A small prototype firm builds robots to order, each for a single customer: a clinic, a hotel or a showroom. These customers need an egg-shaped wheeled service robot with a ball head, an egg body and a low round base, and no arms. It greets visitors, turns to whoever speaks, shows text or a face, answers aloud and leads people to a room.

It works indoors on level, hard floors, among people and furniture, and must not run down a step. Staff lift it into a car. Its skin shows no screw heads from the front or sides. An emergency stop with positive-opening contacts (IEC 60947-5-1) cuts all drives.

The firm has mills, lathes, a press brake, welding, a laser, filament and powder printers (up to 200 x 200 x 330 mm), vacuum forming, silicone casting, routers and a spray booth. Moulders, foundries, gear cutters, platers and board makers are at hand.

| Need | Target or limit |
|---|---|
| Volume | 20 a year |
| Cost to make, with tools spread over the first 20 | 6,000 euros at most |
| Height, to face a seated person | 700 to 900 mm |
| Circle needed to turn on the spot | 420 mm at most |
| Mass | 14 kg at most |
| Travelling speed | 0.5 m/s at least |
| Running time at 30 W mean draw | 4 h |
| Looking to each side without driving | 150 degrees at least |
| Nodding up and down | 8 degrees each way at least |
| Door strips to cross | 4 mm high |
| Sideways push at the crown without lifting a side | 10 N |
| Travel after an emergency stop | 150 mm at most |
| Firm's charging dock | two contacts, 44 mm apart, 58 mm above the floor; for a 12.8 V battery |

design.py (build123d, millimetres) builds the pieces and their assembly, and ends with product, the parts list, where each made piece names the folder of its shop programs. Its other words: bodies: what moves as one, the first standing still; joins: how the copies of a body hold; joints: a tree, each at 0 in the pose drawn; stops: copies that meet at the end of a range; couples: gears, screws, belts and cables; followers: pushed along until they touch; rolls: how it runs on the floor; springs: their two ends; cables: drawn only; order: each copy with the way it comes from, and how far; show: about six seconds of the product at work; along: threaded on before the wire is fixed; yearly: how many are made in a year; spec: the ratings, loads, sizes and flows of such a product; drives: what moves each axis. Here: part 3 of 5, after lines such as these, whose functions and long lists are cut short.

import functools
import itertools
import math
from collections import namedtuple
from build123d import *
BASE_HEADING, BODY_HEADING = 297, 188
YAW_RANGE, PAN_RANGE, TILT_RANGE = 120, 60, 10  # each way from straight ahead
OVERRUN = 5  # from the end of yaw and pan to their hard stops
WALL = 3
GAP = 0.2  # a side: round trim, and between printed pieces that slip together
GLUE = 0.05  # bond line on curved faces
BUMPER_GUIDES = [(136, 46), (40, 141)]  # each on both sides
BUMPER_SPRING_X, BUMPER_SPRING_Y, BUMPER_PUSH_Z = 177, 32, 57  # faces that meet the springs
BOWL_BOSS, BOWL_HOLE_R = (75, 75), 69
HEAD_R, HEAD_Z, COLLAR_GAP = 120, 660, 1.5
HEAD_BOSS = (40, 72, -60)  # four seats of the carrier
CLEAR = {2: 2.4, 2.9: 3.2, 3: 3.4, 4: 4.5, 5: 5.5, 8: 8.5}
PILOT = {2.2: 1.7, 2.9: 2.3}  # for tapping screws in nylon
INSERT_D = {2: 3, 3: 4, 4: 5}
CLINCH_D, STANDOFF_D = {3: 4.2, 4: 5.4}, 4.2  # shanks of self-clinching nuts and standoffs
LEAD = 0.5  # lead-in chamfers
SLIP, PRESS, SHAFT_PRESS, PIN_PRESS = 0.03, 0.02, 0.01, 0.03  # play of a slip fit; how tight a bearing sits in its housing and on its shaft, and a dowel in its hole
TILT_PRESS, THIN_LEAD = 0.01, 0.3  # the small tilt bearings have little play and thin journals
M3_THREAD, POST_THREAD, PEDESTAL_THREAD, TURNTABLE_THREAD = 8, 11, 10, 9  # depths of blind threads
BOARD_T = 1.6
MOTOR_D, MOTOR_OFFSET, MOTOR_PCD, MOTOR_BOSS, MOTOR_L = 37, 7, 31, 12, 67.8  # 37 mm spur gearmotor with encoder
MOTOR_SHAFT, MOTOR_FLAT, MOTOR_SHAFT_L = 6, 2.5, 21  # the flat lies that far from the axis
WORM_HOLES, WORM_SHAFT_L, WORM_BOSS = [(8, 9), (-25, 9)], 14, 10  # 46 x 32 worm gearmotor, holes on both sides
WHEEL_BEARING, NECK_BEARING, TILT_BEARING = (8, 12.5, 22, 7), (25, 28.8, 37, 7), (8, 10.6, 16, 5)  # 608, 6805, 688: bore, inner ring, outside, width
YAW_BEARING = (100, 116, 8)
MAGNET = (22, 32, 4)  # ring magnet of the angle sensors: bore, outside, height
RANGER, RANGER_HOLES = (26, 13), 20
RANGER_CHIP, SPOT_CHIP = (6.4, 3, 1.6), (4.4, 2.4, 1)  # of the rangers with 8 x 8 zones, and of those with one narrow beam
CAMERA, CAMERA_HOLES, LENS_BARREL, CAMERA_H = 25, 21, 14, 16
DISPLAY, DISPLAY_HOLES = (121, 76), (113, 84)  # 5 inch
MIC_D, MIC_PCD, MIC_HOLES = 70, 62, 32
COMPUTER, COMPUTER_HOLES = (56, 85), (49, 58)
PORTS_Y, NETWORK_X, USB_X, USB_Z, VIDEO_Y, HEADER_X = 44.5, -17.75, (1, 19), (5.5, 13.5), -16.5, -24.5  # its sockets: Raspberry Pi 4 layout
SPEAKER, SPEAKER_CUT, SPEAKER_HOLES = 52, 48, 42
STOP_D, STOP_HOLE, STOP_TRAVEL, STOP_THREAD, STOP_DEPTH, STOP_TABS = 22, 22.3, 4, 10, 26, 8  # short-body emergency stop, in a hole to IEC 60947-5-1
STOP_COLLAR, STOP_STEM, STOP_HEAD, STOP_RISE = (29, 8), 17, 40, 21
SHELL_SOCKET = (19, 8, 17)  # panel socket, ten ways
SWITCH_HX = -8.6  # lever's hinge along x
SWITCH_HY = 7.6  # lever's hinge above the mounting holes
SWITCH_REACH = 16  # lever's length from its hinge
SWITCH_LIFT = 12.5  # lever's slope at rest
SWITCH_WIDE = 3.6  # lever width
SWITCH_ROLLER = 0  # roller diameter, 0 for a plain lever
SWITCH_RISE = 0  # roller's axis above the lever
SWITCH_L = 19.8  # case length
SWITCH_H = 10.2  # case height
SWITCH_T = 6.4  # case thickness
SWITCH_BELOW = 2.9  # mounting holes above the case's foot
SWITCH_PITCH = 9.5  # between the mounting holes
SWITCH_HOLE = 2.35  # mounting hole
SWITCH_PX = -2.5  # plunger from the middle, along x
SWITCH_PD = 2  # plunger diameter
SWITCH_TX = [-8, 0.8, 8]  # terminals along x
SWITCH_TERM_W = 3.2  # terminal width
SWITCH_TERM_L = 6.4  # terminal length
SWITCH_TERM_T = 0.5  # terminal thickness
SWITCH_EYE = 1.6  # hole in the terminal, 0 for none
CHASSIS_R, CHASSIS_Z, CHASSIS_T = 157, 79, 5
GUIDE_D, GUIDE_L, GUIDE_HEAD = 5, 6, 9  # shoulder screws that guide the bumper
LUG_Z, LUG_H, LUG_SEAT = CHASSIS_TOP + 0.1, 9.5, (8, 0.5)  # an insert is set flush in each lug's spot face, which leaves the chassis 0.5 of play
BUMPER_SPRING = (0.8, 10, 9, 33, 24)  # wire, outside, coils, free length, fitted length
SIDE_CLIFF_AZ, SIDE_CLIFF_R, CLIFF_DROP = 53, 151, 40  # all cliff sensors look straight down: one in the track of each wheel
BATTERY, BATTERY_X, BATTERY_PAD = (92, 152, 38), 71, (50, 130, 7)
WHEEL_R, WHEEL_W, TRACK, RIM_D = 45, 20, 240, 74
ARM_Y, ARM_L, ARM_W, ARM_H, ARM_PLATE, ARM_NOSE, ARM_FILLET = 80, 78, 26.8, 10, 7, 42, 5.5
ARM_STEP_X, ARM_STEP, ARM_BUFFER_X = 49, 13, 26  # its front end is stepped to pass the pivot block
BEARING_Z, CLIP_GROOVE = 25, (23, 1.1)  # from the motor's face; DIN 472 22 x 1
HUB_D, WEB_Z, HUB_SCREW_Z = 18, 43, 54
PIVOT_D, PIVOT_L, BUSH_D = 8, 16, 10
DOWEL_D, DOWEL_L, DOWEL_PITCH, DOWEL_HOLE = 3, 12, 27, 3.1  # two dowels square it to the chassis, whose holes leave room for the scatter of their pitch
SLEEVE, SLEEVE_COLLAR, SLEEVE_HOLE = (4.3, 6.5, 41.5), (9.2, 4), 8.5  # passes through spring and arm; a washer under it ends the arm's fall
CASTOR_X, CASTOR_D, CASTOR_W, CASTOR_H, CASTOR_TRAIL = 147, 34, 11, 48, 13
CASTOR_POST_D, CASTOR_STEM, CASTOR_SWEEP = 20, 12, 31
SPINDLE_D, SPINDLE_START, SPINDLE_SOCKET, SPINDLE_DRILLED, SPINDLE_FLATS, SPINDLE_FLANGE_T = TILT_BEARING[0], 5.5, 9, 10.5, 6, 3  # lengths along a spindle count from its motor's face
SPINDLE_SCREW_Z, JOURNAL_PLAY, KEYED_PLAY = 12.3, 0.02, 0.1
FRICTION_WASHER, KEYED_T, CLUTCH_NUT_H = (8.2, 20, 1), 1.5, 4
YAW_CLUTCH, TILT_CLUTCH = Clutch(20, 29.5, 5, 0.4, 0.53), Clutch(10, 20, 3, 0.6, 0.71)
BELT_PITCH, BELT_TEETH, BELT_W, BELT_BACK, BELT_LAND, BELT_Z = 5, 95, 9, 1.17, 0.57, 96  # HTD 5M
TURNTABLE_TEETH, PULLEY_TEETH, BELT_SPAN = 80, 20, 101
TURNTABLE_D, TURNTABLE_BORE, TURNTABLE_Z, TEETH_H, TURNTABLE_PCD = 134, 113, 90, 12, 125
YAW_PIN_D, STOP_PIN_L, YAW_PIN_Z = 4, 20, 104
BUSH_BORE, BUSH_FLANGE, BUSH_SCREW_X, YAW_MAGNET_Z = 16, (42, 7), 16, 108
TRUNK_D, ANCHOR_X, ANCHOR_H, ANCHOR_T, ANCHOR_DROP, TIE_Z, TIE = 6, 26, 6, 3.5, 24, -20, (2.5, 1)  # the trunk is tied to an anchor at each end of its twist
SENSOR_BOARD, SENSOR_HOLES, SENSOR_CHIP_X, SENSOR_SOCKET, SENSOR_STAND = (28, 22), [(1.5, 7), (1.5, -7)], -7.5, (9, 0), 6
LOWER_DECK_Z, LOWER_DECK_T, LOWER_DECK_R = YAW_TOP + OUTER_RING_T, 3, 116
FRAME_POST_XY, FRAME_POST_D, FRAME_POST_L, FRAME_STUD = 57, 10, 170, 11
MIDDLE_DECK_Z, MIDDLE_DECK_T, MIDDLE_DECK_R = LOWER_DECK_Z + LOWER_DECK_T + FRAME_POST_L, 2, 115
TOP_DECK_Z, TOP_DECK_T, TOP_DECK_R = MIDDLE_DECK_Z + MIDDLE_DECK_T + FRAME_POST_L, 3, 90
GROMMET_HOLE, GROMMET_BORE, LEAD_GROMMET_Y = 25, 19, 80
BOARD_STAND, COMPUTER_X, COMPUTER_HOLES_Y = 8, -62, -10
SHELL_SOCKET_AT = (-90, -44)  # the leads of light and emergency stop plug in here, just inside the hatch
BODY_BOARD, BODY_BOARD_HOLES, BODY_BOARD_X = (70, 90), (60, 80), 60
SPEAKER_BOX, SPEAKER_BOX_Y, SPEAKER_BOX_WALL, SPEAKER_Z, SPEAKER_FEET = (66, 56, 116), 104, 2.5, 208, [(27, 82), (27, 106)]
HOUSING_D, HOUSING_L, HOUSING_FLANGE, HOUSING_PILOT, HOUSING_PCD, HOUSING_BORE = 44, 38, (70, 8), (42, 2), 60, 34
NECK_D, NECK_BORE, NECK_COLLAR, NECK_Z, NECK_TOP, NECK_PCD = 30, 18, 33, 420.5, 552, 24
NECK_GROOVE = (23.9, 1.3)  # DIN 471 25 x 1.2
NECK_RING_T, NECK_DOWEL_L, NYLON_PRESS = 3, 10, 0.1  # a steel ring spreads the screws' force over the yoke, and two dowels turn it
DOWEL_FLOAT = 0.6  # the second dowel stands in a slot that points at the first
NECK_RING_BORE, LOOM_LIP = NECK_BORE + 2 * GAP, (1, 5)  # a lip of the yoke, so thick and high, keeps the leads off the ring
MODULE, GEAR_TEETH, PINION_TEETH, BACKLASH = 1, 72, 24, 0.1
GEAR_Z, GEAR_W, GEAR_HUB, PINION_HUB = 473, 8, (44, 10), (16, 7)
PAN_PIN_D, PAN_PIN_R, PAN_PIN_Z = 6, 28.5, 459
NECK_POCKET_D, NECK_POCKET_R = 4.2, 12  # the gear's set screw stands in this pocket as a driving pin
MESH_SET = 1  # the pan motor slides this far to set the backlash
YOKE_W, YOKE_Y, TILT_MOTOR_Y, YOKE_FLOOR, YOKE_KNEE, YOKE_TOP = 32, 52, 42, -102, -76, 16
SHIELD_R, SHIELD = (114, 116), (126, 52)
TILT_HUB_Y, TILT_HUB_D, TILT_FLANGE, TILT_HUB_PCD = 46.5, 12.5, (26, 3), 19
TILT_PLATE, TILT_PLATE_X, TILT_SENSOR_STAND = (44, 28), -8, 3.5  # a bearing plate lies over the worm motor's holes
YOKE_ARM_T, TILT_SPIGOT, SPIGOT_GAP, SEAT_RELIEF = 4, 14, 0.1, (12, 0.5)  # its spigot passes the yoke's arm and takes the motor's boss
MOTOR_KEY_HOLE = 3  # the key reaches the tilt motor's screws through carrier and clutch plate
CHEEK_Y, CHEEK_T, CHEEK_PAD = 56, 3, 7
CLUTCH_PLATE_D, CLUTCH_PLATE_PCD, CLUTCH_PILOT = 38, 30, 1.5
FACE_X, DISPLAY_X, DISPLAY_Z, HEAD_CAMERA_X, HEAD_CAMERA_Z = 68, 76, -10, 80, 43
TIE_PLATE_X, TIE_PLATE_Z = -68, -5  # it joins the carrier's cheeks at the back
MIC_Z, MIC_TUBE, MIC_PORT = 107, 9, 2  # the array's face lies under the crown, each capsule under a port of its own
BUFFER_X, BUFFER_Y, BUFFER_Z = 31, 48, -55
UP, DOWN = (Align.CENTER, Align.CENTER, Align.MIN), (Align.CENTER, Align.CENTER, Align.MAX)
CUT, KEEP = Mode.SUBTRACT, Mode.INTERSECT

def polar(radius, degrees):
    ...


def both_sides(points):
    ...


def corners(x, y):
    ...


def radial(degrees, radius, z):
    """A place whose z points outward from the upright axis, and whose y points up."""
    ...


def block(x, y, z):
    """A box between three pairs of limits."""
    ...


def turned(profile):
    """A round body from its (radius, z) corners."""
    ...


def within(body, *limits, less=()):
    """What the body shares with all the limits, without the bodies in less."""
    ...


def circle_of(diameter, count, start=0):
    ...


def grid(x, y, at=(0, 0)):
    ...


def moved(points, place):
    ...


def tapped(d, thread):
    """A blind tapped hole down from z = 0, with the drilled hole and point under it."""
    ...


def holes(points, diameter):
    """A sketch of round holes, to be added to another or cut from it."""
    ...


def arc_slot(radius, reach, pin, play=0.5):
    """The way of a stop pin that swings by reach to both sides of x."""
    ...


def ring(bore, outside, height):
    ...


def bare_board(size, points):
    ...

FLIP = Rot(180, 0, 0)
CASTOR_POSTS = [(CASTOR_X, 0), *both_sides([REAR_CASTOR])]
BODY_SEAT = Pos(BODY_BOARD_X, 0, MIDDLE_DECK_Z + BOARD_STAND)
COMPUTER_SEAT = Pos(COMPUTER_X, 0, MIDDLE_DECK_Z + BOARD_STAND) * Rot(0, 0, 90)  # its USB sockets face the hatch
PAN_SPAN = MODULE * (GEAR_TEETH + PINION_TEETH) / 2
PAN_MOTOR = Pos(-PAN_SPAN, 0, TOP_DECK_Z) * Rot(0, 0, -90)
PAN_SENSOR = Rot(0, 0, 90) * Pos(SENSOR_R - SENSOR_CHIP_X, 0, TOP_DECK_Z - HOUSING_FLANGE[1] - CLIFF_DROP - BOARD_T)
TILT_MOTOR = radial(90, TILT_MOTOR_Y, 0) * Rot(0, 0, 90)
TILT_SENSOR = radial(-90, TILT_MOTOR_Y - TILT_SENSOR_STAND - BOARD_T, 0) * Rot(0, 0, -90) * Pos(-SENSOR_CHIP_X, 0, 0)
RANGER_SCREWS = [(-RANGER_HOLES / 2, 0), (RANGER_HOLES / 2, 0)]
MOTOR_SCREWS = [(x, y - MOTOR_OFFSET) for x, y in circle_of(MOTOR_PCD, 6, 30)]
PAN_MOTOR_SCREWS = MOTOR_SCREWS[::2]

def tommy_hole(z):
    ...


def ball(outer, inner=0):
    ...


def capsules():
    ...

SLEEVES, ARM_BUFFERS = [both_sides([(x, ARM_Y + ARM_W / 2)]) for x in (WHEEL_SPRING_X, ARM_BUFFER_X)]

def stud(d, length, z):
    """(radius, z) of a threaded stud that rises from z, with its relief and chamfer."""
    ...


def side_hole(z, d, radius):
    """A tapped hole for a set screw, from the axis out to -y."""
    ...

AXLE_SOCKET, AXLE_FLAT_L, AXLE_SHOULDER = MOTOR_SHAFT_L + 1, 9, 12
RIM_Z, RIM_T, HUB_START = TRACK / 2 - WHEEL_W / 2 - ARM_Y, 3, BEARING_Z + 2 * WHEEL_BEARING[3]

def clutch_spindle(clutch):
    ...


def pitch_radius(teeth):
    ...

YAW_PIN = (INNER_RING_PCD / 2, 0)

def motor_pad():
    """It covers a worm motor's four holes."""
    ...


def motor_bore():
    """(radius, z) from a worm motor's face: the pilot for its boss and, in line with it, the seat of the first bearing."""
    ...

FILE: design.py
def make_cable_bush():
    """It hangs under z = 0 and carries the yaw sensor's magnet."""
    bore, seat, end = BUSH_BORE / 2, MAGNET[0] / 2 - 0.15, YAW_MAGNET_Z - LOWER_DECK_Z
    flange, thick = BUSH_FLANGE[0] / 2, BUSH_FLANGE[1]
    with BuildPart() as bush:
        add(turned([(bore + 1, end), (seat - LEAD, end), (seat, end + LEAD), (seat, end + MAGNET[2]), (seat + 2, end + MAGNET[2]), (seat + 2, -thick), (flange, -thick), (flange, 0),
                    (seat, 0), (seat, 4), (seat - LEAD, 4 + LEAD), (bore + 1, 4 + LEAD), (bore, 3), (bore, end + 1)]))
        with GridLocations(2 * BUSH_SCREW_X, 0, 2, 1):
            Cylinder(PILOT[2.9] / 2, thick, align=DOWN, mode=CUT)
    return bush.part


FINGER = (TRUNK_D / 2 + GLUE, TRUNK_D / 2 + ANCHOR_T)


def make_cable_anchor():
    """It stands on z = 0; its finger hangs beside the trunk, which runs along z."""
    half = TRUNK_D / 2
    with BuildPart() as anchor:
        with Locations((ANCHOR_X, 0)):
            Cylinder(4.5, ANCHOR_H, align=UP)
        add(block((FINGER[0], ANCHOR_X), (-half, half), (ANCHOR_H - ANCHOR_T, ANCHOR_H)))
        add(block(FINGER, (-half, half), (-ANCHOR_DROP, ANCHOR_H)))
        add(block((FINGER[0], FINGER[1] + 1), (-half, half), (-ANCHOR_DROP, 2 - ANCHOR_DROP)))  # a heel keeps the tie on
        with Locations((ANCHOR_X, 0)):
            Cylinder(CLEAR[3] / 2, ANCHOR_H, align=UP, mode=CUT)
    return anchor.part


def make_angle_sensor():
    return bare_board(SENSOR_BOARD, SENSOR_HOLES)


# ================================================================ frame
FRAME_POSTS = corners(FRAME_POST_XY, FRAME_POST_XY)


def speaker_feet():
    return [point for foot in SPEAKER_FEET for point in corners(*foot)]

def make_lower_deck():
    with BuildPart() as deck:
        with BuildSketch():
            Circle(LOWER_DECK_R)
            Circle(MAGNET[0] / 2 + 0.1, mode=CUT)
            add(arc_slot(YAW_PIN[0], YAW_RANGE + OVERRUN, YAW_PIN_D), mode=CUT)
            with GridLocations(180, 0, 2, 1):
                SlotOverall(70, 26, rotation=90, mode=CUT)
            add(holes(FRAME_POSTS, CLEAR[5]), mode=CUT)
            add(holes([*circle_of(TURNTABLE_PCD, 6), *corners(*BOWL_BOSS)], CLEAR[4]), mode=CUT)
            add(holes([*speaker_feet(), (BUSH_SCREW_X, 0), (-BUSH_SCREW_X, 0)], CLEAR[2.9]), mode=CUT)
        extrude(amount=LOWER_DECK_T)
    return deck.part


GROMMETS = [(0, 0), *both_sides([(0, LEAD_GROMMET_Y)])]
COMPUTER_SCREWS = grid(*COMPUTER_HOLES, (0, COMPUTER_HOLES_Y))


def make_middle_deck():
    with BuildPart() as deck:
        with BuildSketch():
            Circle(MIDDLE_DECK_R)
            add(holes(GROMMETS, GROMMET_HOLE) + holes([(0, -ANCHOR_X)], CLINCH_D[3]), mode=CUT)
            add(holes(FRAME_POSTS, CLEAR[5]), mode=CUT)
            add(holes(moved(COMPUTER_SCREWS, COMPUTER_SEAT) + moved(grid(*BODY_BOARD_HOLES), BODY_SEAT), STANDOFF_D), mode=CUT)
            with Locations(*moved([(0, COMPUTER_HOLES_Y)], COMPUTER_SEAT)), GridLocations(0, 14, 1, 3):  # air rises to the computer
                SlotOverall(36, 7, mode=CUT)
            with Locations(SHELL_SOCKET_AT):
                Rectangle(SHELL_SOCKET[0] + GAP, SHELL_SOCKET[1] + GAP, mode=CUT)
        extrude(amount=MIDDLE_DECK_T)
    return deck.part


def make_top_deck():
    with BuildPart() as deck:
        with BuildSketch():
            Circle(TOP_DECK_R)
            Circle(HOUSING_PILOT[0] / 2 + 0.1, mode=CUT)
            with GridLocations(0, 126, 1, 2):
                SlotOverall(64, 26, mode=CUT)
            add(holes(FRAME_POSTS, CLEAR[5]), mode=CUT)
            add(holes(circle_of(HOUSING_PCD, 4, 45), CLEAR[4]), mode=CUT)
            for points, width in ((moved(PAN_MOTOR_SCREWS, PAN_MOTOR), CLEAR[3]), ([(-PAN_SPAN, 0)], MOTOR_BOSS + 2 * GAP)):
                with Locations(*points):
                    SlotOverall(width + MESH_SET, width, mode=CUT)
            add(holes([(PAN_PIN_R, 0)], PAN_PIN_D + 0.6), mode=CUT)
        extrude(amount=TOP_DECK_T)
    return deck.part


def make_frame_post():
    radius = FRAME_POST_D / 2
    with BuildPart() as post:
        add(turned([(0, 0), (radius - LEAD, 0), (radius, LEAD), (radius, FRAME_POST_L), *stud(5, FRAME_STUD, FRAME_POST_L)]))
        with Locations(FLIP):
            add(tapped(5, FRAME_STUD), mode=CUT)
        add(tommy_hole(FRAME_POST_L / 2), mode=CUT)
    return post.part


SPEAKER_SEAT = radial(90, SPEAKER_BOX_Y + SPEAKER_BOX[1] / 2, SPEAKER_Z - LOWER_DECK_Z - LOWER_DECK_T)


def make_speaker_box():
    """It stands on z = 0, on the left of the frame."""
    wide, deep, high = SPEAKER_BOX
    with BuildPart() as box:
        with Locations((0, SPEAKER_BOX_Y, high / 2)):
            Box(wide, deep, high)
            fillet(box.edges().filter_by(Axis.Z), 4)
            Box(*[size - 2 * SPEAKER_BOX_WALL for size in SPEAKER_BOX], mode=CUT)
        with Locations(*[(x, y) for x, y in speaker_feet() if y > 0]):
            Cylinder(4, 10, align=UP)
            Cylinder(PILOT[2.9] / 2, 8.5, align=UP, mode=CUT)
        with Locations(SPEAKER_SEAT):
            with GridLocations(SPEAKER_HOLES, SPEAKER_HOLES, 2, 2):
                Cylinder(3.5, 9, align=DOWN)
                Cylinder(PILOT[2.9] / 2, 7.5, align=DOWN, mode=CUT)
            Cylinder(SPEAKER_CUT / 2, SPEAKER_BOX_WALL, align=DOWN, mode=CUT)
        with Locations((0, LEAD_GROMMET_Y + 4, high)):  # the lead's hole
            Cylinder(2, SPEAKER_BOX_WALL, align=DOWN, mode=CUT)
    return box.part


def make_body_board():
    return bare_board(BODY_BOARD, grid(*BODY_BOARD_HOLES))


# ================================================================ neck
NECK_BEARING_Z = (TOP_DECK_Z - HOUSING_L, TOP_DECK_Z + HOUSING_PILOT[1] - NECK_BEARING[3])
NECK_SCREWS, NECK_DOWELS = circle_of(NECK_PCD, 3), circle_of(NECK_PCD, 2, 90)
GEAR_SCREW_Z, PINION_SCREW_Z, PINION_W = GEAR_W + GEAR_HUB[1] / 2, GEAR_W + 1 + PINION_HUB[1] / 2, GEAR_W + 1


def make_neck_housing():
    """Its flange lies under z = 0."""
    seat, width, bore = (NECK_BEARING[2] - PRESS) / 2, NECK_BEARING[3], HOUSING_BORE / 2
    flange, thick, pilot, top, low = HOUSING_FLANGE[0] / 2, HOUSING_FLANGE[1], HOUSING_PILOT[0] / 2, HOUSING_PILOT[1], -HOUSING_L
    with BuildPart() as housing:
        add(turned([(seat + LEAD, low), (HOUSING_D / 2, low), (HOUSING_D / 2, -thick), (flange, -thick), (flange, 0), (pilot, 0), (pilot, top - LEAD), (pilot - LEAD, top),
                    (seat + LEAD, top), (seat, top - LEAD), (seat, top - width), (bore, top - width), (bore, low + width), (seat, low + width), (seat, low + LEAD)]))
        for points, diameter in ((circle_of(HOUSING_PCD, 4, 45), 4), (moved(SENSOR_HOLES, PAN_SENSOR), 3), ([(PAN_PIN_R, 0)], PAN_PIN_D - PIN_PRESS)):  # M4, M3, reamed
            extrude(holes(points, diameter), amount=-thick, mode=CUT)
    return housing.part


def make_neck_shaft():
    """Its lower end lies on z = 0."""
    bore, spigot, seat, tube, top = NECK_BORE / 2, MAGNET[0] / 2 - SLIP, (NECK_BEARING[0] + SHAFT_PRESS) / 2, (NECK_D - SLIP) / 2, NECK_TOP - NECK_Z
    low, high, gear = NECK_BEARING_Z[0] - NECK_Z, NECK_BEARING_Z[1] + NECK_BEARING[3] - NECK_Z, GEAR_Z - NECK_Z
    groove, shoulder = NECK_GROOVE[0] / 2, NECK_BEARING[1] / 2 - 0.15
    with BuildPart() as shaft:
        add(turned([(bore, LEAD), (bore + LEAD, 0), (spigot - LEAD, 0), (spigot, LEAD), (spigot, MAGNET[2]), (seat - LEAD, MAGNET[2]), (seat, MAGNET[2] + LEAD), (seat, low - NECK_GROOVE[1]),
                    (groove, low - NECK_GROOVE[1]), (groove, low), (seat, low), (seat, high), (shoulder, high), (shoulder, high + 2), (NECK_COLLAR / 2, high + 2), (NECK_COLLAR / 2, gear), (tube, gear),
                    (tube, top - LEAD), (tube - LEAD, top), (bore, top)]))
        with Locations(radial(-90, NECK_POCKET_R, gear + GEAR_SCREW_Z)):
            Cylinder(NECK_POCKET_D / 2, tube, align=UP, mode=CUT)
        with Locations(*[(*at, top) for at in NECK_SCREWS]):
            add(tapped(3, M3_THREAD), mode=CUT)
        with Locations(*[(*at, top) for at in NECK_DOWELS]):
            Cylinder((DOWEL_D - PIN_PRESS) / 2, NECK_DOWEL_L / 2 + 1, align=DOWN, mode=CUT)
    return shaft.part


def make_neck_ring():
    with BuildPart() as clamp:
        add(ring(NECK_RING_BORE, NECK_D, NECK_RING_T))
        extrude(holes(NECK_SCREWS, CLEAR[3]), amount=NECK_RING_T, mode=CUT)
    return clamp.part


def gear_outline(teeth):
    """Involute teeth of 20 degrees, the first on x."""
    pitch, angle = MODULE * teeth / 2, math.radians(20)
    base, root, tip = pitch * math.cos(angle), pitch - 1.25 * MODULE, pitch + MODULE
    involute = lambda radius: math.tan(turn := math.acos(min(base / radius, 1))) - turn
    half = lambda radius: math.degrees((math.pi * MODULE - BACKLASH) / (4 * pitch) + involute(pitch) - involute(radius))
    foot, step = root + 0.3 * MODULE, 360 / teeth
    with BuildSketch() as outline:
        with BuildLine():
            for k in range(teeth):
                at = lambda radius, way, more=0: polar(radius, k * step + way * (half(radius) + more))
                for way in (1, -1):
                    ThreePointArc(at(foot, way), at(pitch, way), at(tip, way))
                Line(at(tip, -1), at(tip, 1))
                ThreePointArc(at(foot, 1), polar(root, (k + 0.5) * step), polar(foot, (k + 1) * step - half(foot)))
        make_face()
    return outline.sketch


def spur_gear(teeth, width, hub, bore, screw_z):
    with BuildPart() as gear:
        extrude(gear_outline(teeth), amount=width)
        Cylinder(hub[0] / 2, width + hub[1], align=UP)
        add(turned([(0, 0), (bore / 2 + LEAD, 0), (bore / 2, LEAD), (bore / 2, width + hub[1]), (0, width + hub[1])]), mode=CUT)
        add(side_hole(screw_z, 4, hub[0] / 2), mode=CUT)
    return gear.part


def make_pan_gear():
    with BuildPart() as gear:
        add(spur_gear(GEAR_TEETH, GEAR_W, GEAR_HUB, NECK_D, GEAR_SCREW_Z))
        extrude(arc_slot(PAN_PIN_R, PAN_RANGE + OVERRUN, PAN_PIN_D), amount=GEAR_W, mode=CUT)
    return gear.part


def make_pan_pinion():
    return spur_gear(PINION_TEETH, PINION_W, PINION_HUB, MOTOR_SHAFT, PINION_SCREW_Z)


# ================================================================ head frame
TILT_PLATE_Y = TILT_MOTOR_Y + YOKE_ARM_T
TILT_FLANGE_Y = CHEEK_Y + CHEEK_PAD
TILT_PLATES = [radial(side, TILT_MOTOR_Y, 0) * Rot(0, 0, 90) for side in (90, -90)]
CLUTCH_SCREWS, HUB_SCREWS = circle_of(CLUTCH_PLATE_PCD, 3, 30), circle_of(TILT_HUB_PCD, 3, 90)


def make_yoke():
    foot, socket, step = NECK_D / 2 + 5, NECK_TOP - HEAD_Z, TILT_PLATE_X - TILT_PLATE[0] / 2 - 1
    with BuildPart() as yoke:
        with BuildSketch(Plane.YZ):
            half = [(foot, socket - 2), (YOKE_Y, YOKE_KNEE - 4), (YOKE_Y, step), (TILT_PLATE_Y, step), (TILT_PLATE_Y, YOKE_TOP), (TILT_MOTOR_Y, YOKE_TOP), (TILT_MOTOR_Y, YOKE_KNEE),
                    (NECK_D / 2 - 1, YOKE_FLOOR)]
            Polygon(*half, *[(-y, z) for y, z in half[::-1]], align=None)
        extrude(amount=YOKE_W / 2, both=True)
        fillet(yoke.edges().filter_by(Axis.Y).group_by(Axis.Z)[-1], 6)
        add(within(turned([(0, YOKE_FLOOR), (foot, YOKE_FLOOR), (foot, -HEAD_R), (0, -HEAD_R)]), ball(SHIELD_R[1] - 1)))
        with BuildSketch(Plane.XY.offset(-HEAD_R), mode=Mode.PRIVATE) as shield:  # it backs the slot in the head's shell
            SlotOverall(*SHIELD)
        add(within(ball(*SHIELD_R[::-1]), extrude(shield.sketch, amount=40, mode=Mode.PRIVATE)))
        add(turned([(0, YOKE_FLOOR), (NECK_BORE / 2, YOKE_FLOOR), (NECK_BORE / 2, socket), (NECK_D / 2 + GAP, socket), (NECK_D / 2 + GAP, socket - 6), (NECK_D / 2 + 1.6, socket - 9), (0, socket - 9)]), mode=CUT)
        with Locations((0, 0, YOKE_FLOOR)):
            Cylinder(NECK_D / 2 + GAP, NECK_RING_T, align=UP, mode=CUT)
            for points, diameter in ((NECK_SCREWS, CLEAR[3]), (NECK_DOWELS[:1], DOWEL_D - NYLON_PRESS)):  # the screws draw it down over the dowels
                with Locations(*points):
                    Cylinder(diameter / 2, YOKE_FLOOR - socket, align=DOWN, mode=CUT)
        with Locations((*NECK_DOWELS[0], socket)):
            Cone(DOWEL_D / 2 + THIN_LEAD, DOWEL_D / 2 - THIN_LEAD, 2 * THIN_LEAD, align=UP, mode=CUT)
        for width, depth, taper in ((DOWEL_D, YOKE_FLOOR - socket, 0), (DOWEL_D + 2 * THIN_LEAD, 2 * THIN_LEAD, 45)):  # the second dowel's slot and its lead-in
            with BuildSketch(Plane.XY.offset(socket)), Locations(NECK_DOWELS[1]):
                SlotCenterToCenter(DOWEL_FLOAT, width, rotation=90)
            extrude(amount=depth, taper=taper, mode=CUT)
        bore, lip = NECK_BORE / 2, NECK_BORE / 2 - LOOM_LIP[0]
        add(turned([(bore, socket), (bore, YOKE_FLOOR + LOOM_LIP[1]), (lip + THIN_LEAD, YOKE_FLOOR + LOOM_LIP[1]), (lip, YOKE_FLOOR + LOOM_LIP[1] - 1), (lip, socket + 2)]))
        Cylinder(TILT_SPIGOT / 2 + GAP, 2 * YOKE_Y, rotation=(90, 0, 0), mode=CUT)
        for seat, hole in zip(TILT_PLATES, (CLEAR[3] + GAP, INSERT_D[3])):  # the motor's screws pass through the left arm
            with Locations(seat), Locations(*both_sides(WORM_HOLES)):
                Cylinder(hole / 2, YOKE_ARM_T, align=UP, mode=CUT)
        with Locations(TILT_SENSOR), Locations(*SENSOR_HOLES):
            Cylinder(3.25, 2 * YOKE_Y, align=DOWN, mode=CUT)  # the driver comes through the other arm
            with Locations((0, 0, BOARD_T)):
                Cylinder(3.25, 4, align=UP)
                Cylinder(PILOT[2.9] / 2, 10, align=UP, mode=CUT)
    return yoke.part


def make_tilt_plate():
    """z runs outward from the yoke's inner face. One bore holds the motor's boss and the tilt bearing."""
    top = YOKE_Y - TILT_MOTOR_Y
    with BuildPart() as plate:
        with BuildSketch(Plane.XY.offset(YOKE_ARM_T)):
            add(motor_pad())
            add(holes(both_sides(WORM_HOLES), CLEAR[3]), mode=CUT)
        extrude(amount=top - YOKE_ARM_T)
        with Locations((0, 0, SPIGOT_GAP)):
            Cylinder(TILT_SPIGOT / 2, YOKE_ARM_T, align=UP)
        add(turned([*motor_bore(), (0, top)]), mode=CUT)
    return plate.part


def make_tilt_hub():
    """The idle side's hub, which holds the sensor's magnet; z runs outward from its inner end."""
    bore, journal, body, flange = (MOTOR_SHAFT + SLIP) / 2, (TILT_BEARING[0] - JOURNAL_PLAY) / 2, TILT_HUB_D / 2, TILT_FLANGE[0] / 2
    shoulder, face = YOKE_Y - TILT_HUB_Y, TILT_FLANGE_Y - TILT_HUB_Y
    with BuildPart() as hub:
        add(turned([(bore, THIN_LEAD), (bore + THIN_LEAD, 0), (journal - THIN_LEAD, 0), (journal, THIN_LEAD), (journal, shoulder), (TILT_BEARING[1] / 2 - 0.15, shoulder),
                    (body, shoulder + THIN_LEAD), (body, face), (flange, face), (flange, face + TILT_FLANGE[1]), (bore, face + TILT_FLANGE[1])]))
        with Locations(*[(*at, face) for at in HUB_SCREWS]):
            Cylinder(CLEAR[2.9] / 2, TILT_FLANGE[1], align=UP, mode=CUT)
    return hub.part


def make_tilt_spindle():
    return clutch_spindle(TILT_CLUTCH)


def make_clutch_plate():
    """The tilt clutch drives the carrier by it."""
    with BuildPart() as plate:
        add(ring(SPINDLE_D, CLUTCH_PLATE_D, TILT_CLUTCH.driven))
        extrude(holes(CLUTCH_SCREWS, CLEAR[2.9]) + holes(moved(both_sides(WORM_HOLES[:1]), Rot(0, 0, -90)), MOTOR_KEY_HOLE), amount=TILT_CLUTCH.driven, mode=CUT)
    return plate.part


DISPLAY_SEAT, HEAD_CAMERA, MIC_SEAT = radial(0, DISPLAY_X, DISPLAY_Z), radial(0, HEAD_CAMERA_X, HEAD_CAMERA_Z), Pos(0, 0, MIC_Z - BOARD_T)
TILT_SPINDLE = radial(90, TILT_MOTOR_Y, 0) * Rot(0, 0, 180)  # its set screw points up
TILT_HUB = radial(-90, TILT_HUB_Y, 0) * Rot(0, 0, 180)


def make_carrier():
    foot_x, foot_y, foot_z = HEAD_BOSS
    outer, shelf, front = CHEEK_Y + CHEEK_T, TIE_PLATE_Z, FACE_X + CHEEK_T
    low, high = DISPLAY_Z - DISPLAY_HOLES[1] / 2 - 4, DISPLAY_Z + DISPLAY_HOLES[1] / 2 + 4
    with BuildPart() as carrier:
        for side in (1, -1):
            with BuildSketch(Plane.XZ.offset(-side * CHEEK_Y)):
                Polygon((front, low), (front, high), (FACE_X - 6, high), (-10, 16), (TIE_PLATE_X - 20, shelf), (TIE_PLATE_X - 20, shelf - 8), (-foot_x - 6, foot_z), (foot_x + 6, foot_z), align=None)
                with Locations((-36, -24), (40, -14)):
                    Circle(15, mode=CUT)
            extrude(amount=CHEEK_T, dir=(0, side, 0))
            for way in (1, -1):
                add(block((way * foot_x - 6, way * foot_x + 6), (side * CHEEK_Y, side * (foot_y + 5)), (foot_z, foot_z + 4)))
        with BuildSketch(Plane.YZ.offset(FACE_X)):
            Polygon((-outer, low), (outer, low), (outer, high), (16, HEAD_CAMERA_Z + 14), (-16, HEAD_CAMERA_Z + 14), (-outer, high), align=None)
            with Locations((0, DISPLAY_Z - 2)):
                RectangleRounded(92, 64, 6, mode=CUT)
            with Locations((0, HEAD_CAMERA_Z)):
                RectangleRounded(13, 13, 2, mode=CUT)
        extrude(amount=CHEEK_T)
        with BuildSketch(Plane.XY.offset(shelf)):
            with Locations((TIE_PLATE_X, 0)):
                Rectangle(40, 2 * outer)
                Circle(11, mode=CUT)
        extrude(amount=-CHEEK_T)
        for seat, pitch, screw, length in ((DISPLAY_SEAT, DISPLAY_HOLES, 2.9, DISPLAY_X - FACE_X), (HEAD_CAMERA, (CAMERA_HOLES,) * 2, 2.2, HEAD_CAMERA_X - FACE_X)):
            with Locations(seat), GridLocations(*pitch, 2, 2):
                Cylinder(1.2 * screw, length, align=DOWN)
                Cylinder(PILOT[screw] / 2, length, align=DOWN, mode=CUT)
        for way in (1, -1):  # seats of the buffers that meet the yoke
            add(block((way * BUFFER_X, way * (BUFFER_X + 4)), (BUFFER_Y - 6, outer), (foot_z, BUFFER_Z + 6)))
        with Locations(radial(-90, CHEEK_Y, 0)):
            Cylinder(TILT_FLANGE[0] / 2 + 1, CHEEK_PAD, align=UP)
        with Locations(radial(90, CHEEK_Y, 0)):
            Cylinder(CLUTCH_PLATE_D / 2 + 2, CHEEK_PAD + CLUTCH_PILOT, align=UP)
            with Locations((0, 0, CHEEK_PAD)):
                Cylinder((CLUTCH_PLATE_D + GAP) / 2, CLUTCH_PILOT, align=UP, mode=CUT)
        for seat, bore, screws in ((TILT_SPINDLE, FRICTION_WASHER[1] + 2, CLUTCH_SCREWS), (TILT_HUB, TILT_HUB_D + 2 * GAP, HUB_SCREWS)):
            with Locations(seat):
                Cylinder(bore / 2, 30, align=UP, mode=CUT)
                with Locations(*screws):
                    Cylinder(PILOT[2.9] / 2, 30, align=UP, mode=CUT)
        with Locations(TILT_MOTOR), Locations(*both_sides(WORM_HOLES)):
            Cylinder(MOTOR_KEY_HOLE / 2 + GAP, 30, align=UP, mode=CUT)
        with Locations(*[(*at, foot_z) for at in corners(foot_x, foot_y)]):
            Cylinder(CLEAR[3] / 2, 4, align=UP, mode=CUT)
    return carrier.part


# ================================================================ standard parts
HEADS = {"ISO4762": {2: (3.8, 2, 1.5), 3: (5.5, 3, 2.5), 4: (7, 4, 3)}, "ISO7380": {2.5: (4.7, 1.4, 1.5), 3: (5.7, 1.65, 2), 4: (7.6, 2.2, 2.5), 5: (9.5, 2.75, 3), 8: (14, 4.4, 5)},
         "TAPPING": {2.2: (4.2, 1.83, 0), 2.9: (5.5, 2.41, 0)}}  # across, high, key
WASHERS = {3: (3.2, 7, 0.5), 4: (4.3, 9, 0.8)}


def hexagon(flats, z, height):
    with BuildPart() as prism:
        with BuildSketch(Plane.XY.offset(z)):
            RegularPolygon(flats / 2, 6, major_radius=False)
        extrude(amount=height)
    return prism.part


def make_screw(standard, d, length):
    across, high, key = HEADS[standard][d]
    tip, point = (0.1 * d, 0.8 * d) if standard == "TAPPING" else (0.38 * d, 0.12 * d)
    with BuildPart() as screw:
        with BuildSketch(Plane.XZ):
            with BuildLine():
                rim = high - 0.3 if standard == "ISO4762" else 0.15 * high if key else 0.5 * high
                crown = across / 2 - 0.3 if standard == "ISO4762" else 0.22 * across if key else 0.33 * across
                Polyline((crown, high), (0, high), (0, -length), (tip, -length), (d / 2, point - length), (d / 2, 0), (across / 2, 0), (across / 2, rim))
                SagittaArc((crown, high), (across / 2, rim), 0.08 * (high - rim))
            make_face()
        revolve(axis=Axis.Z)
        if key:
            add(hexagon(key, high, -0.55 * high), mode=CUT)
        else:
            with Locations((0, 0, high)), PolarLocations(0, 2, angular_range=180):
                Box(0.55 * across, 0.2 * d, 0.6 * high, align=DOWN, mode=CUT)
    return screw.part


def make_set_screw(d, length):
    with BuildPart() as screw:
        add(turned([(0, 0), (d / 2, 0), (d / 2, 0.12 * d - length), (0.38 * d, -length), (0, -length)]))
        add(hexagon(d / 2, 0, -1.5), mode=CUT)
    return screw.part


def make_clinch_nut(d):
    across, high = {3: (6.3, 1.5), 4: (7.9, 2)}[d]
    return turned([(d / 2, -0.9), (CLINCH_D[d] / 2, -0.9), (CLINCH_D[d] / 2, 0), (across / 2, 0), (across / 2, high), (d / 2, high)])


def make_nut(d, flats, high, collar=0):
    with BuildPart() as nut:
        add(hexagon(flats, 0, high))
        Cylinder(flats / 2 - 0.3, high + collar, align=UP)
        Cylinder(d / 2, high + collar, align=UP, mode=CUT)
    return nut.part


def make_pin(d, length, edge):
    return turned([(0, 0), (d / 2 - edge, 0), (d / 2, edge), (d / 2, length - edge), (d / 2 - edge, length), (0, length)])


def make_insert(d, length):
    return turned([(d / 2, 0), (INSERT_D[d] / 2, 0), (INSERT_D[d] / 2, -length), (d / 2, -length)])


@functools.cache
def standard(code):
    """A standard part from its code, such as ISO7380 M4x12."""
    kind, size = code.split()
    d, *rest = [float(number) for number in size.strip("M").split("x")]
    makers = {"ISO4026": lambda: make_set_screw(d, *rest), "ISO4032": lambda: make_nut(d, 7, 3.2), "ISO7040": lambda: make_nut(d, 8, 4.7, 1.5),
              "ISO7089": lambda: ring(*WASHERS[d]), "DIN137": lambda: ring(4.3, 9, 0.5), "ISO2338": lambda: make_pin(d, *rest, 0.1 * d),
              "INSERT": lambda: make_insert(d, *rest), "STANDOFF": lambda: ring(d, STANDOFF_D, *rest), "FOOT": lambda: turned([(0, 0), (5, 0), (4.2, -3), (0, -3)]),
              "CLINCH": lambda: make_clinch_nut(d), "ISO4035": lambda: make_nut(d, 13, CLUTCH_NUT_H)}
    return make_screw(kind, d, *rest) if kind in HEADS else makers[kind]()


def eased(body, diameter):
    """A bought ring with the two edges of its seat broken."""
    with BuildPart() as piece:
        add(body)
        chamfer([edge for edge in piece.edges().filter_by(GeomType.CIRCLE) if abs(2 * edge.radius - diameter) < 0.01], 0.3)
    return piece.part


def make_inner_ring(bore, inner, outside, width):
    return eased(ring(bore, inner, width), bore)


def make_outer_ring(bore, inner, outside, width):
    lip, shield = inner / 2 + 0.05, outside / 2 - 0.2 * (outside - bore) / 2
    return eased(turned([(lip, 0.3), (shield, 0.3), (shield, 0), (outside / 2, 0), (outside / 2, width), (shield, width), (shield, width - 0.3), (lip, width - 0.3)]), outside)


SHOULDER_SCREWS = {5: (GUIDE_L, 4, 8, 3, 2, GUIDE_HEAD, 4, 2.5), 8: (PIVOT_L, 6, 11, 4.58, 2.6, 13, 5.5, 4)}


def make_shoulder_screw(d):
    length, thread, reach, neck, neck_l, head, high, key = SHOULDER_SCREWS[d]
    with BuildPart() as screw:
        add(turned([(0, -reach), (thread / 2 - LEAD, -reach), (thread / 2, LEAD - reach), (thread / 2, -neck_l), (neck / 2, -neck_l), (neck / 2, 0), (d / 2, 0), (d / 2, length),
                    (head / 2, length), (head / 2, length + high - 0.4), (head / 2 - 0.4, length + high), (0, length + high)]))
        add(hexagon(key, length + high, -0.55 * high), mode=CUT)
    return screw.part


def make_hexagon_standoff(length):
    with BuildPart() as standoff:
        add(hexagon(5.5, 0, length))
        Cylinder(1.5, 6, align=DOWN)
        with Locations((0, 0, length)):
            Cylinder(1.5, min(6, length - 1.5), align=DOWN, mode=CUT)
    return standoff.part


def make_cliff_standoff():
    flats = 5.5
    with BuildPart() as standoff:
        Cylinder(0.59 * flats, CLIFF_DROP, align=UP)
        chamfer(standoff.edges().filter_by(GeomType.CIRCLE), 0.08 * flats)
        with BuildSketch():
            RegularPolygon(flats / 2, 6, major_radius=False, rotation=30)
        extrude(amount=CLIFF_DROP, mode=KEEP)
        with Locations((0, 0, 0), (0, 0, CLIFF_DROP - M3_THREAD)):
            Cylinder(1.5, M3_THREAD, align=UP, mode=CUT)
    return standoff.part


def make_cable_tie():
    """Drawn tight round the trunk and an anchor's finger."""
    wide, thick = TIE
    with BuildPart() as tie:
        for grow, mode in ((thick, Mode.ADD), (0, CUT)):
            with BuildSketch():
                Circle(FINGER[0] + grow)
                Rectangle(FINGER[1] + grow, 2 * (FINGER[0] + grow), align=(Align.MIN, Align.CENTER))
            extrude(amount=wide / 2, both=True, mode=mode)
        add(block((0, 5), (FINGER[0] + thick, FINGER[0] + thick + 3.6), (-2.35, 2.35)))  # head
    return tie.part


def make_flanged_bush():
    return turned([(PIVOT_D / 2 + 0.02, -6.5), (BUSH_D / 2 - LEAD, -6.5), (BUSH_D / 2, -5.7), (BUSH_D / 2, 0), (7.5, 0), (7.5, 1), (PIVOT_D / 2 + 0.02, 1)])


def circlip(groove, thick, width, lug, gap):
    """Sprung into its groove; width and lug are negative in a bore."""
    with BuildPart() as clip:
        with BuildSketch():
            Circle(groove / 2 + max(lug, 0))
            Circle(groove / 2 + min(lug, 0), mode=CUT)
            with BuildSketch(mode=CUT):
                Circle(groove)
                with Locations((0, -groove / 2)):
                    Rectangle(gap + 8, groove, mode=CUT)
                with Locations((0, 0.2 * width)):
                    Circle(groove / 2 + 0.8 * width, mode=CUT if width > 0 else KEEP)
            Rectangle(gap, groove, align=(Align.CENTER, Align.MAX), mode=CUT)
            with GridLocations(gap + 4, 0, 2, 1), Locations((0, -math.sqrt((groove / 2 + lug / 2) ** 2 - (gap / 2 + 2) ** 2))):
                Circle(1, mode=CUT)
        extrude(amount=thick)
    return clip.part


def make_bore_circlip():
    return circlip(CLIP_GROOVE[0], 1, -2.5, -4.2, 5.1)


def make_shaft_circlip():
    return circlip(NECK_GROOVE[0], 1.2, 3, 4.4, 4.2)


def make_grommet():
    bore, hole, lip = GROMMET_BORE / 2, GROMMET_HOLE / 2, GROMMET_HOLE / 2 + 3
    with BuildPart() as grommet:
        add(turned([(bore, -4), (lip, -4), (lip, -2), (hole, -2), (hole, 0), (lip, 0), (lip, 2), (bore, 2)]))
        fillet(grommet.faces().sort_by(Axis.Z)[0].edges() + grommet.faces().sort_by(Axis.Z)[-1].edges(), 0.8)
    return grommet.part


def make_ring_terminal():
    with BuildPart() as terminal:
        add(ring(4.3, 8, 0.75))
        add(block((3, 8), (-1.4, 1.4), (0, 0.75)))
        with Locations(Pos(7, 0, 2.2) * Rot(0, 90, 0)):
            Cylinder(2.15, 10, align=UP)
    return terminal.part


# ================================================================ bought units
def make_gearmotor():
    with BuildPart() as motor:
        with Locations((0, -MOTOR_OFFSET)):
            add(turned([(0, 0), (MOTOR_D / 2, 0), (MOTOR_D / 2, -24), (17.25, -24), (17.25, -53.5), (16, -54.8), (5, -54.8), (5, -57.3), (16.25, -57.3), (16.25, -58.9),
                        (7, -58.9), (7, -MOTOR_L), (0, -MOTOR_L)]))  # gearbox, motor, encoder board and magnet
            with Locations((0, -11, -57.3)):
                Box(15, 6, 7, align=DOWN)  # socket for six wires
        with Locations(*MOTOR_SCREWS):
            Cylinder(1.5, 4, align=DOWN, mode=CUT)
        Cylinder(MOTOR_BOSS / 2, 6, align=UP)
        Cylinder(MOTOR_SHAFT / 2 + 0.03, 12, mode=CUT)
    return motor.part


def motor_shaft(start, end, flat):
    """Its flat faces -y."""
    with BuildPart() as shaft:
        add(turned([(0, start), (MOTOR_SHAFT / 2, start), (MOTOR_SHAFT / 2, end - LEAD), (MOTOR_SHAFT / 2 - LEAD, end), (0, end)]))
        add(block((-3, 3), (-MOTOR_FLAT, -4), (end - flat, end)), mode=CUT)
    return shaft.part


def make_gearmotor_shaft():
    return motor_shaft(-5.9, MOTOR_SHAFT_L, 12)


def make_worm_motor():
    with BuildPart() as motor:
        with Locations((-8.5, 0)):
            Box(46, 32, 25, align=DOWN)
        fillet(motor.edges().filter_by(Axis.Z), 3)
        with Locations(Pos(-31.5, 0, -12.5) * Rot(0, -90, 0)):
            add(turned([(0, 0), (12.2, 0), (12.2, 30), (11.2, 31), (4.9, 31), (4.9, 33.4), (0, 33.4)]))
        with Locations(*both_sides([(-66, 8)])), Locations((0, 0, -12.5)):
            Box(9, 0.5, 2.8)  # tags
        Cylinder(WORM_BOSS / 2, 0.8, align=UP)
        Cylinder(MOTOR_SHAFT / 2 + 0.05, 60, mode=CUT)
        with Locations(*both_sides(WORM_HOLES)):
            Cylinder(1.5, 5, align=DOWN, mode=CUT)
    return motor.part


def make_worm_motor_shaft():
    return motor_shaft(-25, WORM_SHAFT_L, 11)


def make_wheel_spacer():
    return ring(WHEEL_BEARING[0] + GAP, AXLE_SHOULDER, WEB_Z - HUB_START)


def make_tyre():
    with BuildPart() as tyre:
        add(ring(RIM_D, 2 * WHEEL_R, WHEEL_W))
        fillet(tyre.edges().filter_by(GeomType.CIRCLE).sort_by(SortBy.RADIUS)[-2:], 4)
    return tyre.part


CASTOR_AXLE = Pos(CASTOR_TRAIL, 0, CASTOR_D / 2 - CASTOR_H) * Rot(90, 0, 0)


def make_castor_head():
    return turned([(0, -8.4), (6, -8.4), (6, -6.4), (4, -6.4), (4, -4), (11, -4), (11, -1.5), (9.5, 0), (4, 0), (4, CASTOR_STEM - 1), (3, CASTOR_STEM), (0, CASTOR_STEM)])


def make_castor_fork():
    legs, top = CASTOR_W / 2 + 1, -4.2
    with BuildPart() as fork:
        with BuildSketch(Plane.XY.offset(top)):
            Circle(11)
            Rectangle(16, 2 * legs + 4)
            Circle(4.1, mode=CUT)
        extrude(amount=-2)
        for side in (1, -1):
            with BuildSketch(Plane.XZ.offset(side * (legs + 1))) as leg:
                Polygon((-8, top), (8, top), (CASTOR_TRAIL + 6.5, -CASTOR_H + CASTOR_D / 2 - 5), (CASTOR_TRAIL - 4, -CASTOR_H + CASTOR_D / 2 - 5), align=None)
                fillet(leg.vertices().group_by(Axis.Y)[0], 3.5)
            extrude(amount=1, both=True)
        with Locations(CASTOR_AXLE):  # the axle, a rivet
            add(turned([(0, -legs - 3.2), (2.5, -legs - 3.2), (3.5, -legs - 2), (2, -legs - 2), (2, legs + 2), (3.5, legs + 2), (2.5, legs + 3.2), (0, legs + 3.2)]))
    return fork.part


def make_castor_wheel():
    half = [(2.05, CASTOR_W / 2 + 0.8), (4.5, CASTOR_W / 2 + 0.8), (5, CASTOR_W / 2), (CASTOR_D / 2, CASTOR_W / 2)]
    with BuildPart() as wheel:
        add(turned(half + [(r, -z) for r, z in half[::-1]]))
        fillet(wheel.edges().filter_by(GeomType.CIRCLE).sort_by(SortBy.RADIUS)[-2:], 3)
    return wheel.part

def yaw_race(inside, outside):
    with BuildPart() as race:
        add(ring(inside, outside, YAW_BEARING[2]))
        with Locations((0, 0, YAW_BEARING[2] / 2)):
            Torus(sum(YAW_BEARING[:2]) / 4, 2.08, mode=CUT)
    return race.part


def make_yaw_inner_ring():
    return eased(yaw_race(YAW_BEARING[0], 105.6), YAW_BEARING[0])


def make_yaw_outer_ring():
    return eased(yaw_race(110.4, YAW_BEARING[1]), YAW_BEARING[1])


def make_yaw_balls():
    radius = sum(YAW_BEARING[:2]) / 4
    with BuildPart() as balls:
        with Locations((0, 0, 3.2)):
            add(ring(2 * radius - 1.4, 2 * radius + 1.4, 3.2))  # cage
        with Locations((0, 0, YAW_BEARING[2] / 2)), PolarLocations(radius, 49):
            Sphere(2)
    return balls.part


BELT_TURN = (BODY_HEADING - BASE_HEADING) % (360 / TURNTABLE_TEETH)  # of the turntable's first groove to the left of the front


def make_belt():
    big, small, length = pitch_radius(TURNTABLE_TEETH), pitch_radius(PULLEY_TEETH), BELT_TEETH * BELT_PITCH
    wrap = math.pi / 2 + math.asin((big - small) / BELT_SPAN)
    run = BELT_SPAN * math.sin(wrap)

    def point(along, out):
        along = (along + length / 2) % length - length / 2
        straight, past = min(max(abs(along) - big * wrap, 0), run), max(abs(along) - big * wrap - run, 0)
        turn = min(abs(along) / big, wrap) + past / small
        x, y = polar((small if past else big) + out, math.degrees(turn))
        x, y = (x - BELT_SPAN, y) if past else (x - straight * math.sin(wrap), y + straight * math.cos(wrap))
        return x, math.copysign(y, along)

    tooth = [(-1.5, 0), (-1.3, 1.2), (-0.6, 1.9), (0.6, 1.9), (1.3, 1.2), (1.5, 0)]
    first, second = big * wrap, big * wrap + run
    with BuildPart() as belt:
        with BuildSketch():
            with BuildLine():
                for ends in ((-first, 0, first), (second, length / 2, -second)):
                    ThreePointArc(*[point(along, BELT_BACK) for along in ends])
                for side in (1, -1):
                    Line(point(side * first, BELT_BACK), point(side * second, BELT_BACK))
            make_face()
            Polygon(*[point(big * math.radians(BELT_TURN) + k * BELT_PITCH + u, 0.03 - BELT_LAND - depth) for k in range(BELT_TEETH) for u, depth in tooth], align=None, mode=CUT)
        extrude(amount=BELT_W / 2, both=True)
    return belt.part


def make_ring_magnet():
    return eased(ring(*MAGNET), MAGNET[0])


def make_battery():
    with BuildPart() as battery:
        Box(*BATTERY, align=UP)
        fillet(battery.edges(), 3)
    return battery.part


def module(outline, points, hole, parts):
    """A bought circuit board with its holes, and its larger parts as (x, y, z) limits."""
    with BuildPart() as board:
        extrude(outline - holes(points, hole), amount=BOARD_T)
        add([block(*limits) for limits in parts])
    return board.part


def plate(wide, high):
    with BuildSketch() as outline:
        RectangleRounded(wide, high, 2)
    return outline.sketch


def sensor_module(wide, high, thick, screw=2.9):
    """A small board with a chip of that size on its front and a socket on its back."""
    return module(plate(*RANGER), RANGER_SCREWS, CLEAR[screw], [((-wide / 2, wide / 2), (-high / 2, high / 2), (1, BOARD_T + thick)), ((-4, 4), (-4.5, 0), (-3, 1))])


def make_ranger():
    return sensor_module(*RANGER_CHIP, screw=2)


def make_spot_ranger():
    return sensor_module(*SPOT_CHIP)


def make_beacon_receiver():
    return sensor_module(6.8, 3, 3.2)


def make_camera():
    with BuildPart() as camera:
        add(module(plate(CAMERA, CAMERA), grid(CAMERA_HOLES, CAMERA_HOLES), 2.3, [((-4, 4), (-4, 1), (-3, 1))]))
        add(turned([(0, 1), (LENS_BARREL / 2, 1), (LENS_BARREL / 2, CAMERA_H), (4, CAMERA_H), (3, CAMERA_H - 1), (0, CAMERA_H - 0.5)]))
    return camera.part


def make_display():
    x, y = DISPLAY[0] / 2, DISPLAY[1] / 2
    with BuildSketch() as outline:
        Rectangle(*DISPLAY)
        with GridLocations(DISPLAY_HOLES[0], 0, 2, 1):
            RectangleRounded(8, DISPLAY_HOLES[1] + 8, 2)
    return module(outline.sketch, grid(*DISPLAY_HOLES), 3.2, [((-x, x), (-y, y), (1, 6.6)), ((-8, 8), (-30, -19), (-6, 1)), ((17, 23), (-27, -22), (-6, 1))])  # panel, HDMI and power sockets


def make_microphones():
    cans = [((x - 2, x + 2), (y - 1.5, y + 1.5), (1, 2.7)) for x, y in capsules()]
    return module(holes([(0, 0)], MIC_D), grid(MIC_HOLES, MIC_HOLES), 3.2, [*cans, ((-3, 3), (-4, 4), (-4, 1))])


def make_computer():
    edge = COMPUTER[0] / 2
    sockets = [*[((x - 7, x + 7), (27, PORTS_Y), (1, 17.5)) for x in USB_X], ((NETWORK_X - 8, NETWORK_X + 8), (23.5, PORTS_Y), (1, 15)),
               ((edge - 6.5, edge + 1), (VIDEO_Y - 3.5, VIDEO_Y + 3.5), (1, 5)), ((HEADER_X - 2.5, HEADER_X + 2.5), (-35, 15), (1, 10))]
    fins = [((x - 0.6, x + 0.6), (-22, -2), (1, 14)) for x in range(-9, 10, 3)]
    with BuildPart() as computer:
        add(module(plate(*COMPUTER), COMPUTER_SCREWS, 2.75, [*sockets, *fins, ((-9.6, 9.6), (-22, -2), (1, 6))]))
        with Locations(*[(x, PORTS_Y, z) for x in USB_X for z in USB_Z]):  # four USB-A
            Box(12.5, 18, 5.1, mode=CUT)
        with Locations((NETWORK_X, PORTS_Y, 8)):  # RJ45
            Box(11.9, 28, 8, mode=CUT)
        with Locations((edge + 1, VIDEO_Y, 3.3)):  # micro HDMI
            Box(10, 5.9, 2.3, mode=CUT)
    return computer.part


def make_shell_socket():
    wide, deep, high = SHELL_SOCKET
    with BuildPart() as socket:
        Box(wide, deep, high)
        Box(wide + 5, deep, 1.5, align=UP)
        with BuildSketch(Plane.XZ):  # sprung wings
            half = [(wide / 2, -MIDDLE_DECK_T), (wide / 2 + 0.7, -MIDDLE_DECK_T - 0.3), (wide / 2, -high / 2)]
            Polygon(*half, *[(-x, z) for x, z in half[::-1]], align=None)
        extrude(amount=2, both=True)
        with Locations((0, 0, 2)):
            Box(wide - 2.4, deep - 2, high, align=UP, mode=CUT)
    return socket.part


def make_speaker():
    with BuildPart() as speaker:
        with BuildSketch():
            RectangleRounded(SPEAKER, SPEAKER, 6)
            add(holes(grid(SPEAKER_HOLES, SPEAKER_HOLES), 3.4), mode=CUT)
        extrude(amount=0.8)
        add(turned([(0, -32), (19, -32), (19, -29), (20, -29), (20, -21), (19, -21), (19, -18), (22, -18), (23.4, 0), (23.4, 2), (0, 2)]))  # magnet and basket
        add(turned([(0, -11), (5, -12), (8.6, -14.5), (18, 1), (20, 1.8), (22, 1), (22, 2), (0, 2)]), mode=CUT)  # cone
        add(block((-5, 5), (18, 23), (-19.5, -17)))  # tags
    return speaker.part


def make_switch_case():
    top = SWITCH_H - SWITCH_BELOW
    with BuildPart() as case:
        with Locations((0, top - SWITCH_H / 2, SWITCH_T / 2)):
            Box(SWITCH_L, SWITCH_H, SWITCH_T)
        chamfer(case.edges().filter_by(Axis.Z), 0.4)
        with Locations((-SWITCH_PITCH / 2, 0, SWITCH_T / 2), (SWITCH_PITCH / 2, 0, SWITCH_T / 2)):
            Cylinder(SWITCH_HOLE / 2, SWITCH_T, mode=Mode.SUBTRACT)
        with Locations((SWITCH_PX, top - 1.4, SWITCH_T / 2)):
            Box(SWITCH_PD + 0.9, 2.8, SWITCH_PD + 0.1, mode=Mode.SUBTRACT)  # the plunger's guide
        with Locations((SWITCH_HX, SWITCH_HY, SWITCH_T / 2)):
            Cylinder(0.65, SWITCH_WIDE + 0.2, mode=Mode.SUBTRACT)  # groove for the lever's hinge
        with BuildSketch(Plane.XY.offset(SWITCH_T - 1.2)):
            with Locations((0, top - SWITCH_H / 2)):
                Rectangle(SWITCH_L, SWITCH_H)
                Rectangle(SWITCH_L - 0.4, SWITCH_H - 0.4, mode=Mode.SUBTRACT)
        extrude(amount=0.15, mode=Mode.SUBTRACT)  # joint of case and cover
    return case.part


def make_switch_lever():
    under = (SWITCH_PX - SWITCH_HX) * math.tan(math.radians(SWITCH_LIFT)) + SWITCH_HY  # the lever's height over the plunger
    foot = SWITCH_H - SWITCH_BELOW - 1
    with BuildPart() as lever:
        with Locations(Location((SWITCH_HX, SWITCH_HY, SWITCH_T / 2), (0, 0, SWITCH_LIFT))):
            Cylinder(0.6, SWITCH_WIDE)  # rolled end, the hinge
            with Locations((SWITCH_REACH / 2, 0, 0)):
                Box(SWITCH_REACH, 0.3, SWITCH_WIDE)
            if SWITCH_ROLLER:
                with Locations((SWITCH_REACH, SWITCH_RISE / 2 + 0.3, SWITCH_WIDE / 2 - 0.15), (SWITCH_REACH, SWITCH_RISE / 2 + 0.3, 0.15 - SWITCH_WIDE / 2)):
                    Box(2, SWITCH_RISE + 0.9, 0.3)  # ears
                with Locations((SWITCH_REACH, SWITCH_RISE, 0)):
                    Cylinder(SWITCH_ROLLER / 2, SWITCH_WIDE - 0.6)
                    Cylinder(0.6, SWITCH_WIDE + 0.4)
        with Locations(Location((SWITCH_PX, (under - 0.1 + foot) / 2, SWITCH_T / 2), (90, 0, 0))):
            Cylinder(SWITCH_PD / 2, under - 0.1 - foot)  # the plunger, which follows the lever
    return lever.part


def make_switch_terminals():
    with BuildPart() as tabs:
        with Locations(*[(x, -SWITCH_BELOW - SWITCH_TERM_L / 2, SWITCH_T / 2) for x in SWITCH_TX]):
            Box(SWITCH_TERM_T, SWITCH_TERM_L, SWITCH_TERM_W)
        if SWITCH_EYE:
            with Locations(*[Location((x, -SWITCH_BELOW - SWITCH_TERM_L + 2.2, SWITCH_T / 2), (0, 90, 0)) for x in SWITCH_TX]):
                Cylinder(SWITCH_EYE / 2, 2, mode=Mode.SUBTRACT)
    return tabs.part


def make_stop_body():
    barrel, well, collar, high = STOP_D / 2, STOP_STEM / 2 + 0.1, STOP_COLLAR[0] / 2, STOP_COLLAR[1]
    with BuildPart() as body:
        add(turned([(0, 6 - STOP_DEPTH), (barrel - 1, 6 - STOP_DEPTH), (barrel - 1, -STOP_THREAD), (barrel, -STOP_THREAD), (barrel, 0), (collar, 0), (collar, high - 1), (collar - 1, high),
                    (well, high), (well, 0), (0, 0)]))
        with Locations((0, 0, -STOP_DEPTH)), GridLocations(STOP_TABS, STOP_TABS, 2, 2):
            Box(0.5, 2.8, 6, align=UP)
    return body.part


def make_stop_head():
    foot, stem, rim = STOP_TRAVEL + 0.1, STOP_STEM / 2, STOP_HEAD / 2
    under = STOP_COLLAR[1] + foot
    with BuildPart() as head:
        with BuildSketch(Plane.XZ) as half:
            with BuildLine():
                Polyline((0, STOP_RISE), (0, foot), (stem, foot), (stem, under), (rim, under), (rim, STOP_RISE - 4))
                TangentArc((0, STOP_RISE), (rim, STOP_RISE - 4), tangent=(1, 0))
            make_face()
            fillet(half.vertices().group_by(Axis.X)[-1].sort_by(Axis.Y)[-1], 2)
        revolve(axis=Axis.Z)
    return head.part


def make_stop_nut():
    with BuildPart() as nut:
        with BuildSketch(Plane.XY.offset(-WALL)):
            RegularPolygon(12.5, 6, major_radius=False)
            Circle(STOP_D / 2 + 0.04, mode=CUT)
        extrude(amount=-3)
    return nut.part


def make_main_switch():
    with BuildPart() as switch:
        add(turned([(0, -17), (11.35, -17), (11.35, 0), (13, 0), (13, 1.2), (12, 2.2), (0, 2.2)]))
        with BuildSketch(Plane.XZ):  # sprung wings
            Polygon((11.5, -2), (12.2, -2.6), (11, -16), (-11, -16), (-12.2, -2.6), (-11.5, -2), align=None)
        extrude(amount=2.5, both=True)
        Sphere(9.8, mode=CUT)
        with Locations((0, 0, -21)), GridLocations(0, 7, 1, 2):
            Box(6.3, 0.8, 8)
    return switch.part


def make_rocker():
    with BuildPart() as rocker:
        Sphere(9.6)
        with BuildSketch(Plane.YZ):
            Polygon((-10, 2), (0, 2), (10, 5.6), (10, 10), (-10, 10), align=None)
        extrude(amount=10, both=True, mode=CUT)
    return rocker.part


# ================================================================ places
BASE, BODY = Rot(0, 0, BASE_HEADING), Rot(0, 0, BODY_HEADING)
HEAD = BODY * Pos(0, 0, HEAD_Z)
SIDES = (1, -1)  # left, right


def spots(frame, points, z=0, turn=Location()):
    return [frame * Pos(x, y, z) * turn for x, y in points]


def each(frames, points=((0, 0),), z=0, turn=Location()):
    return [place for frame in frames for place in spots(frame, points, z, turn)]


def grub(frame, z, flat, length):
    """A set screw that bears on a flat from -y."""
    return frame * Pos(0, -flat - length, z) * Rot(90, 0, 0)


AXLES = [BASE * radial(90 * side, ARM_Y, WHEEL_R) for side in SIDES]
PIVOTS = [axle * Pos(-side * ARM_L, 0, ARM_STEP) for axle, side in zip(AXLES, SIDES)]
WHEEL_BEARINGS = [axle * Pos(0, 0, BEARING_Z + k * WHEEL_BEARING[3]) for axle in AXLES for k in (0, 1)]
SPRING_SEATS, DROP_WASHERS = spots(BASE, SLEEVES, WHEEL_R + ARM_H / 2), spots(BASE, SLEEVES, CHASSIS_Z - SLEEVE[2], FLIP)
BUMPER_SPRINGS = [BASE * Pos(BUMPER_SPRING_X - BUMPER_SPRING[4], side * BUMPER_SPRING_Y, BUMPER_PUSH_Z) * Rot(0, 90, 0) for side in SIDES]
CASTORS = spots(BASE, CASTOR_POSTS, CASTOR_H)
GUIDES = spots(BASE, both_sides(BUMPER_GUIDES), LUG_Z + LUG_SEAT[1], FLIP)
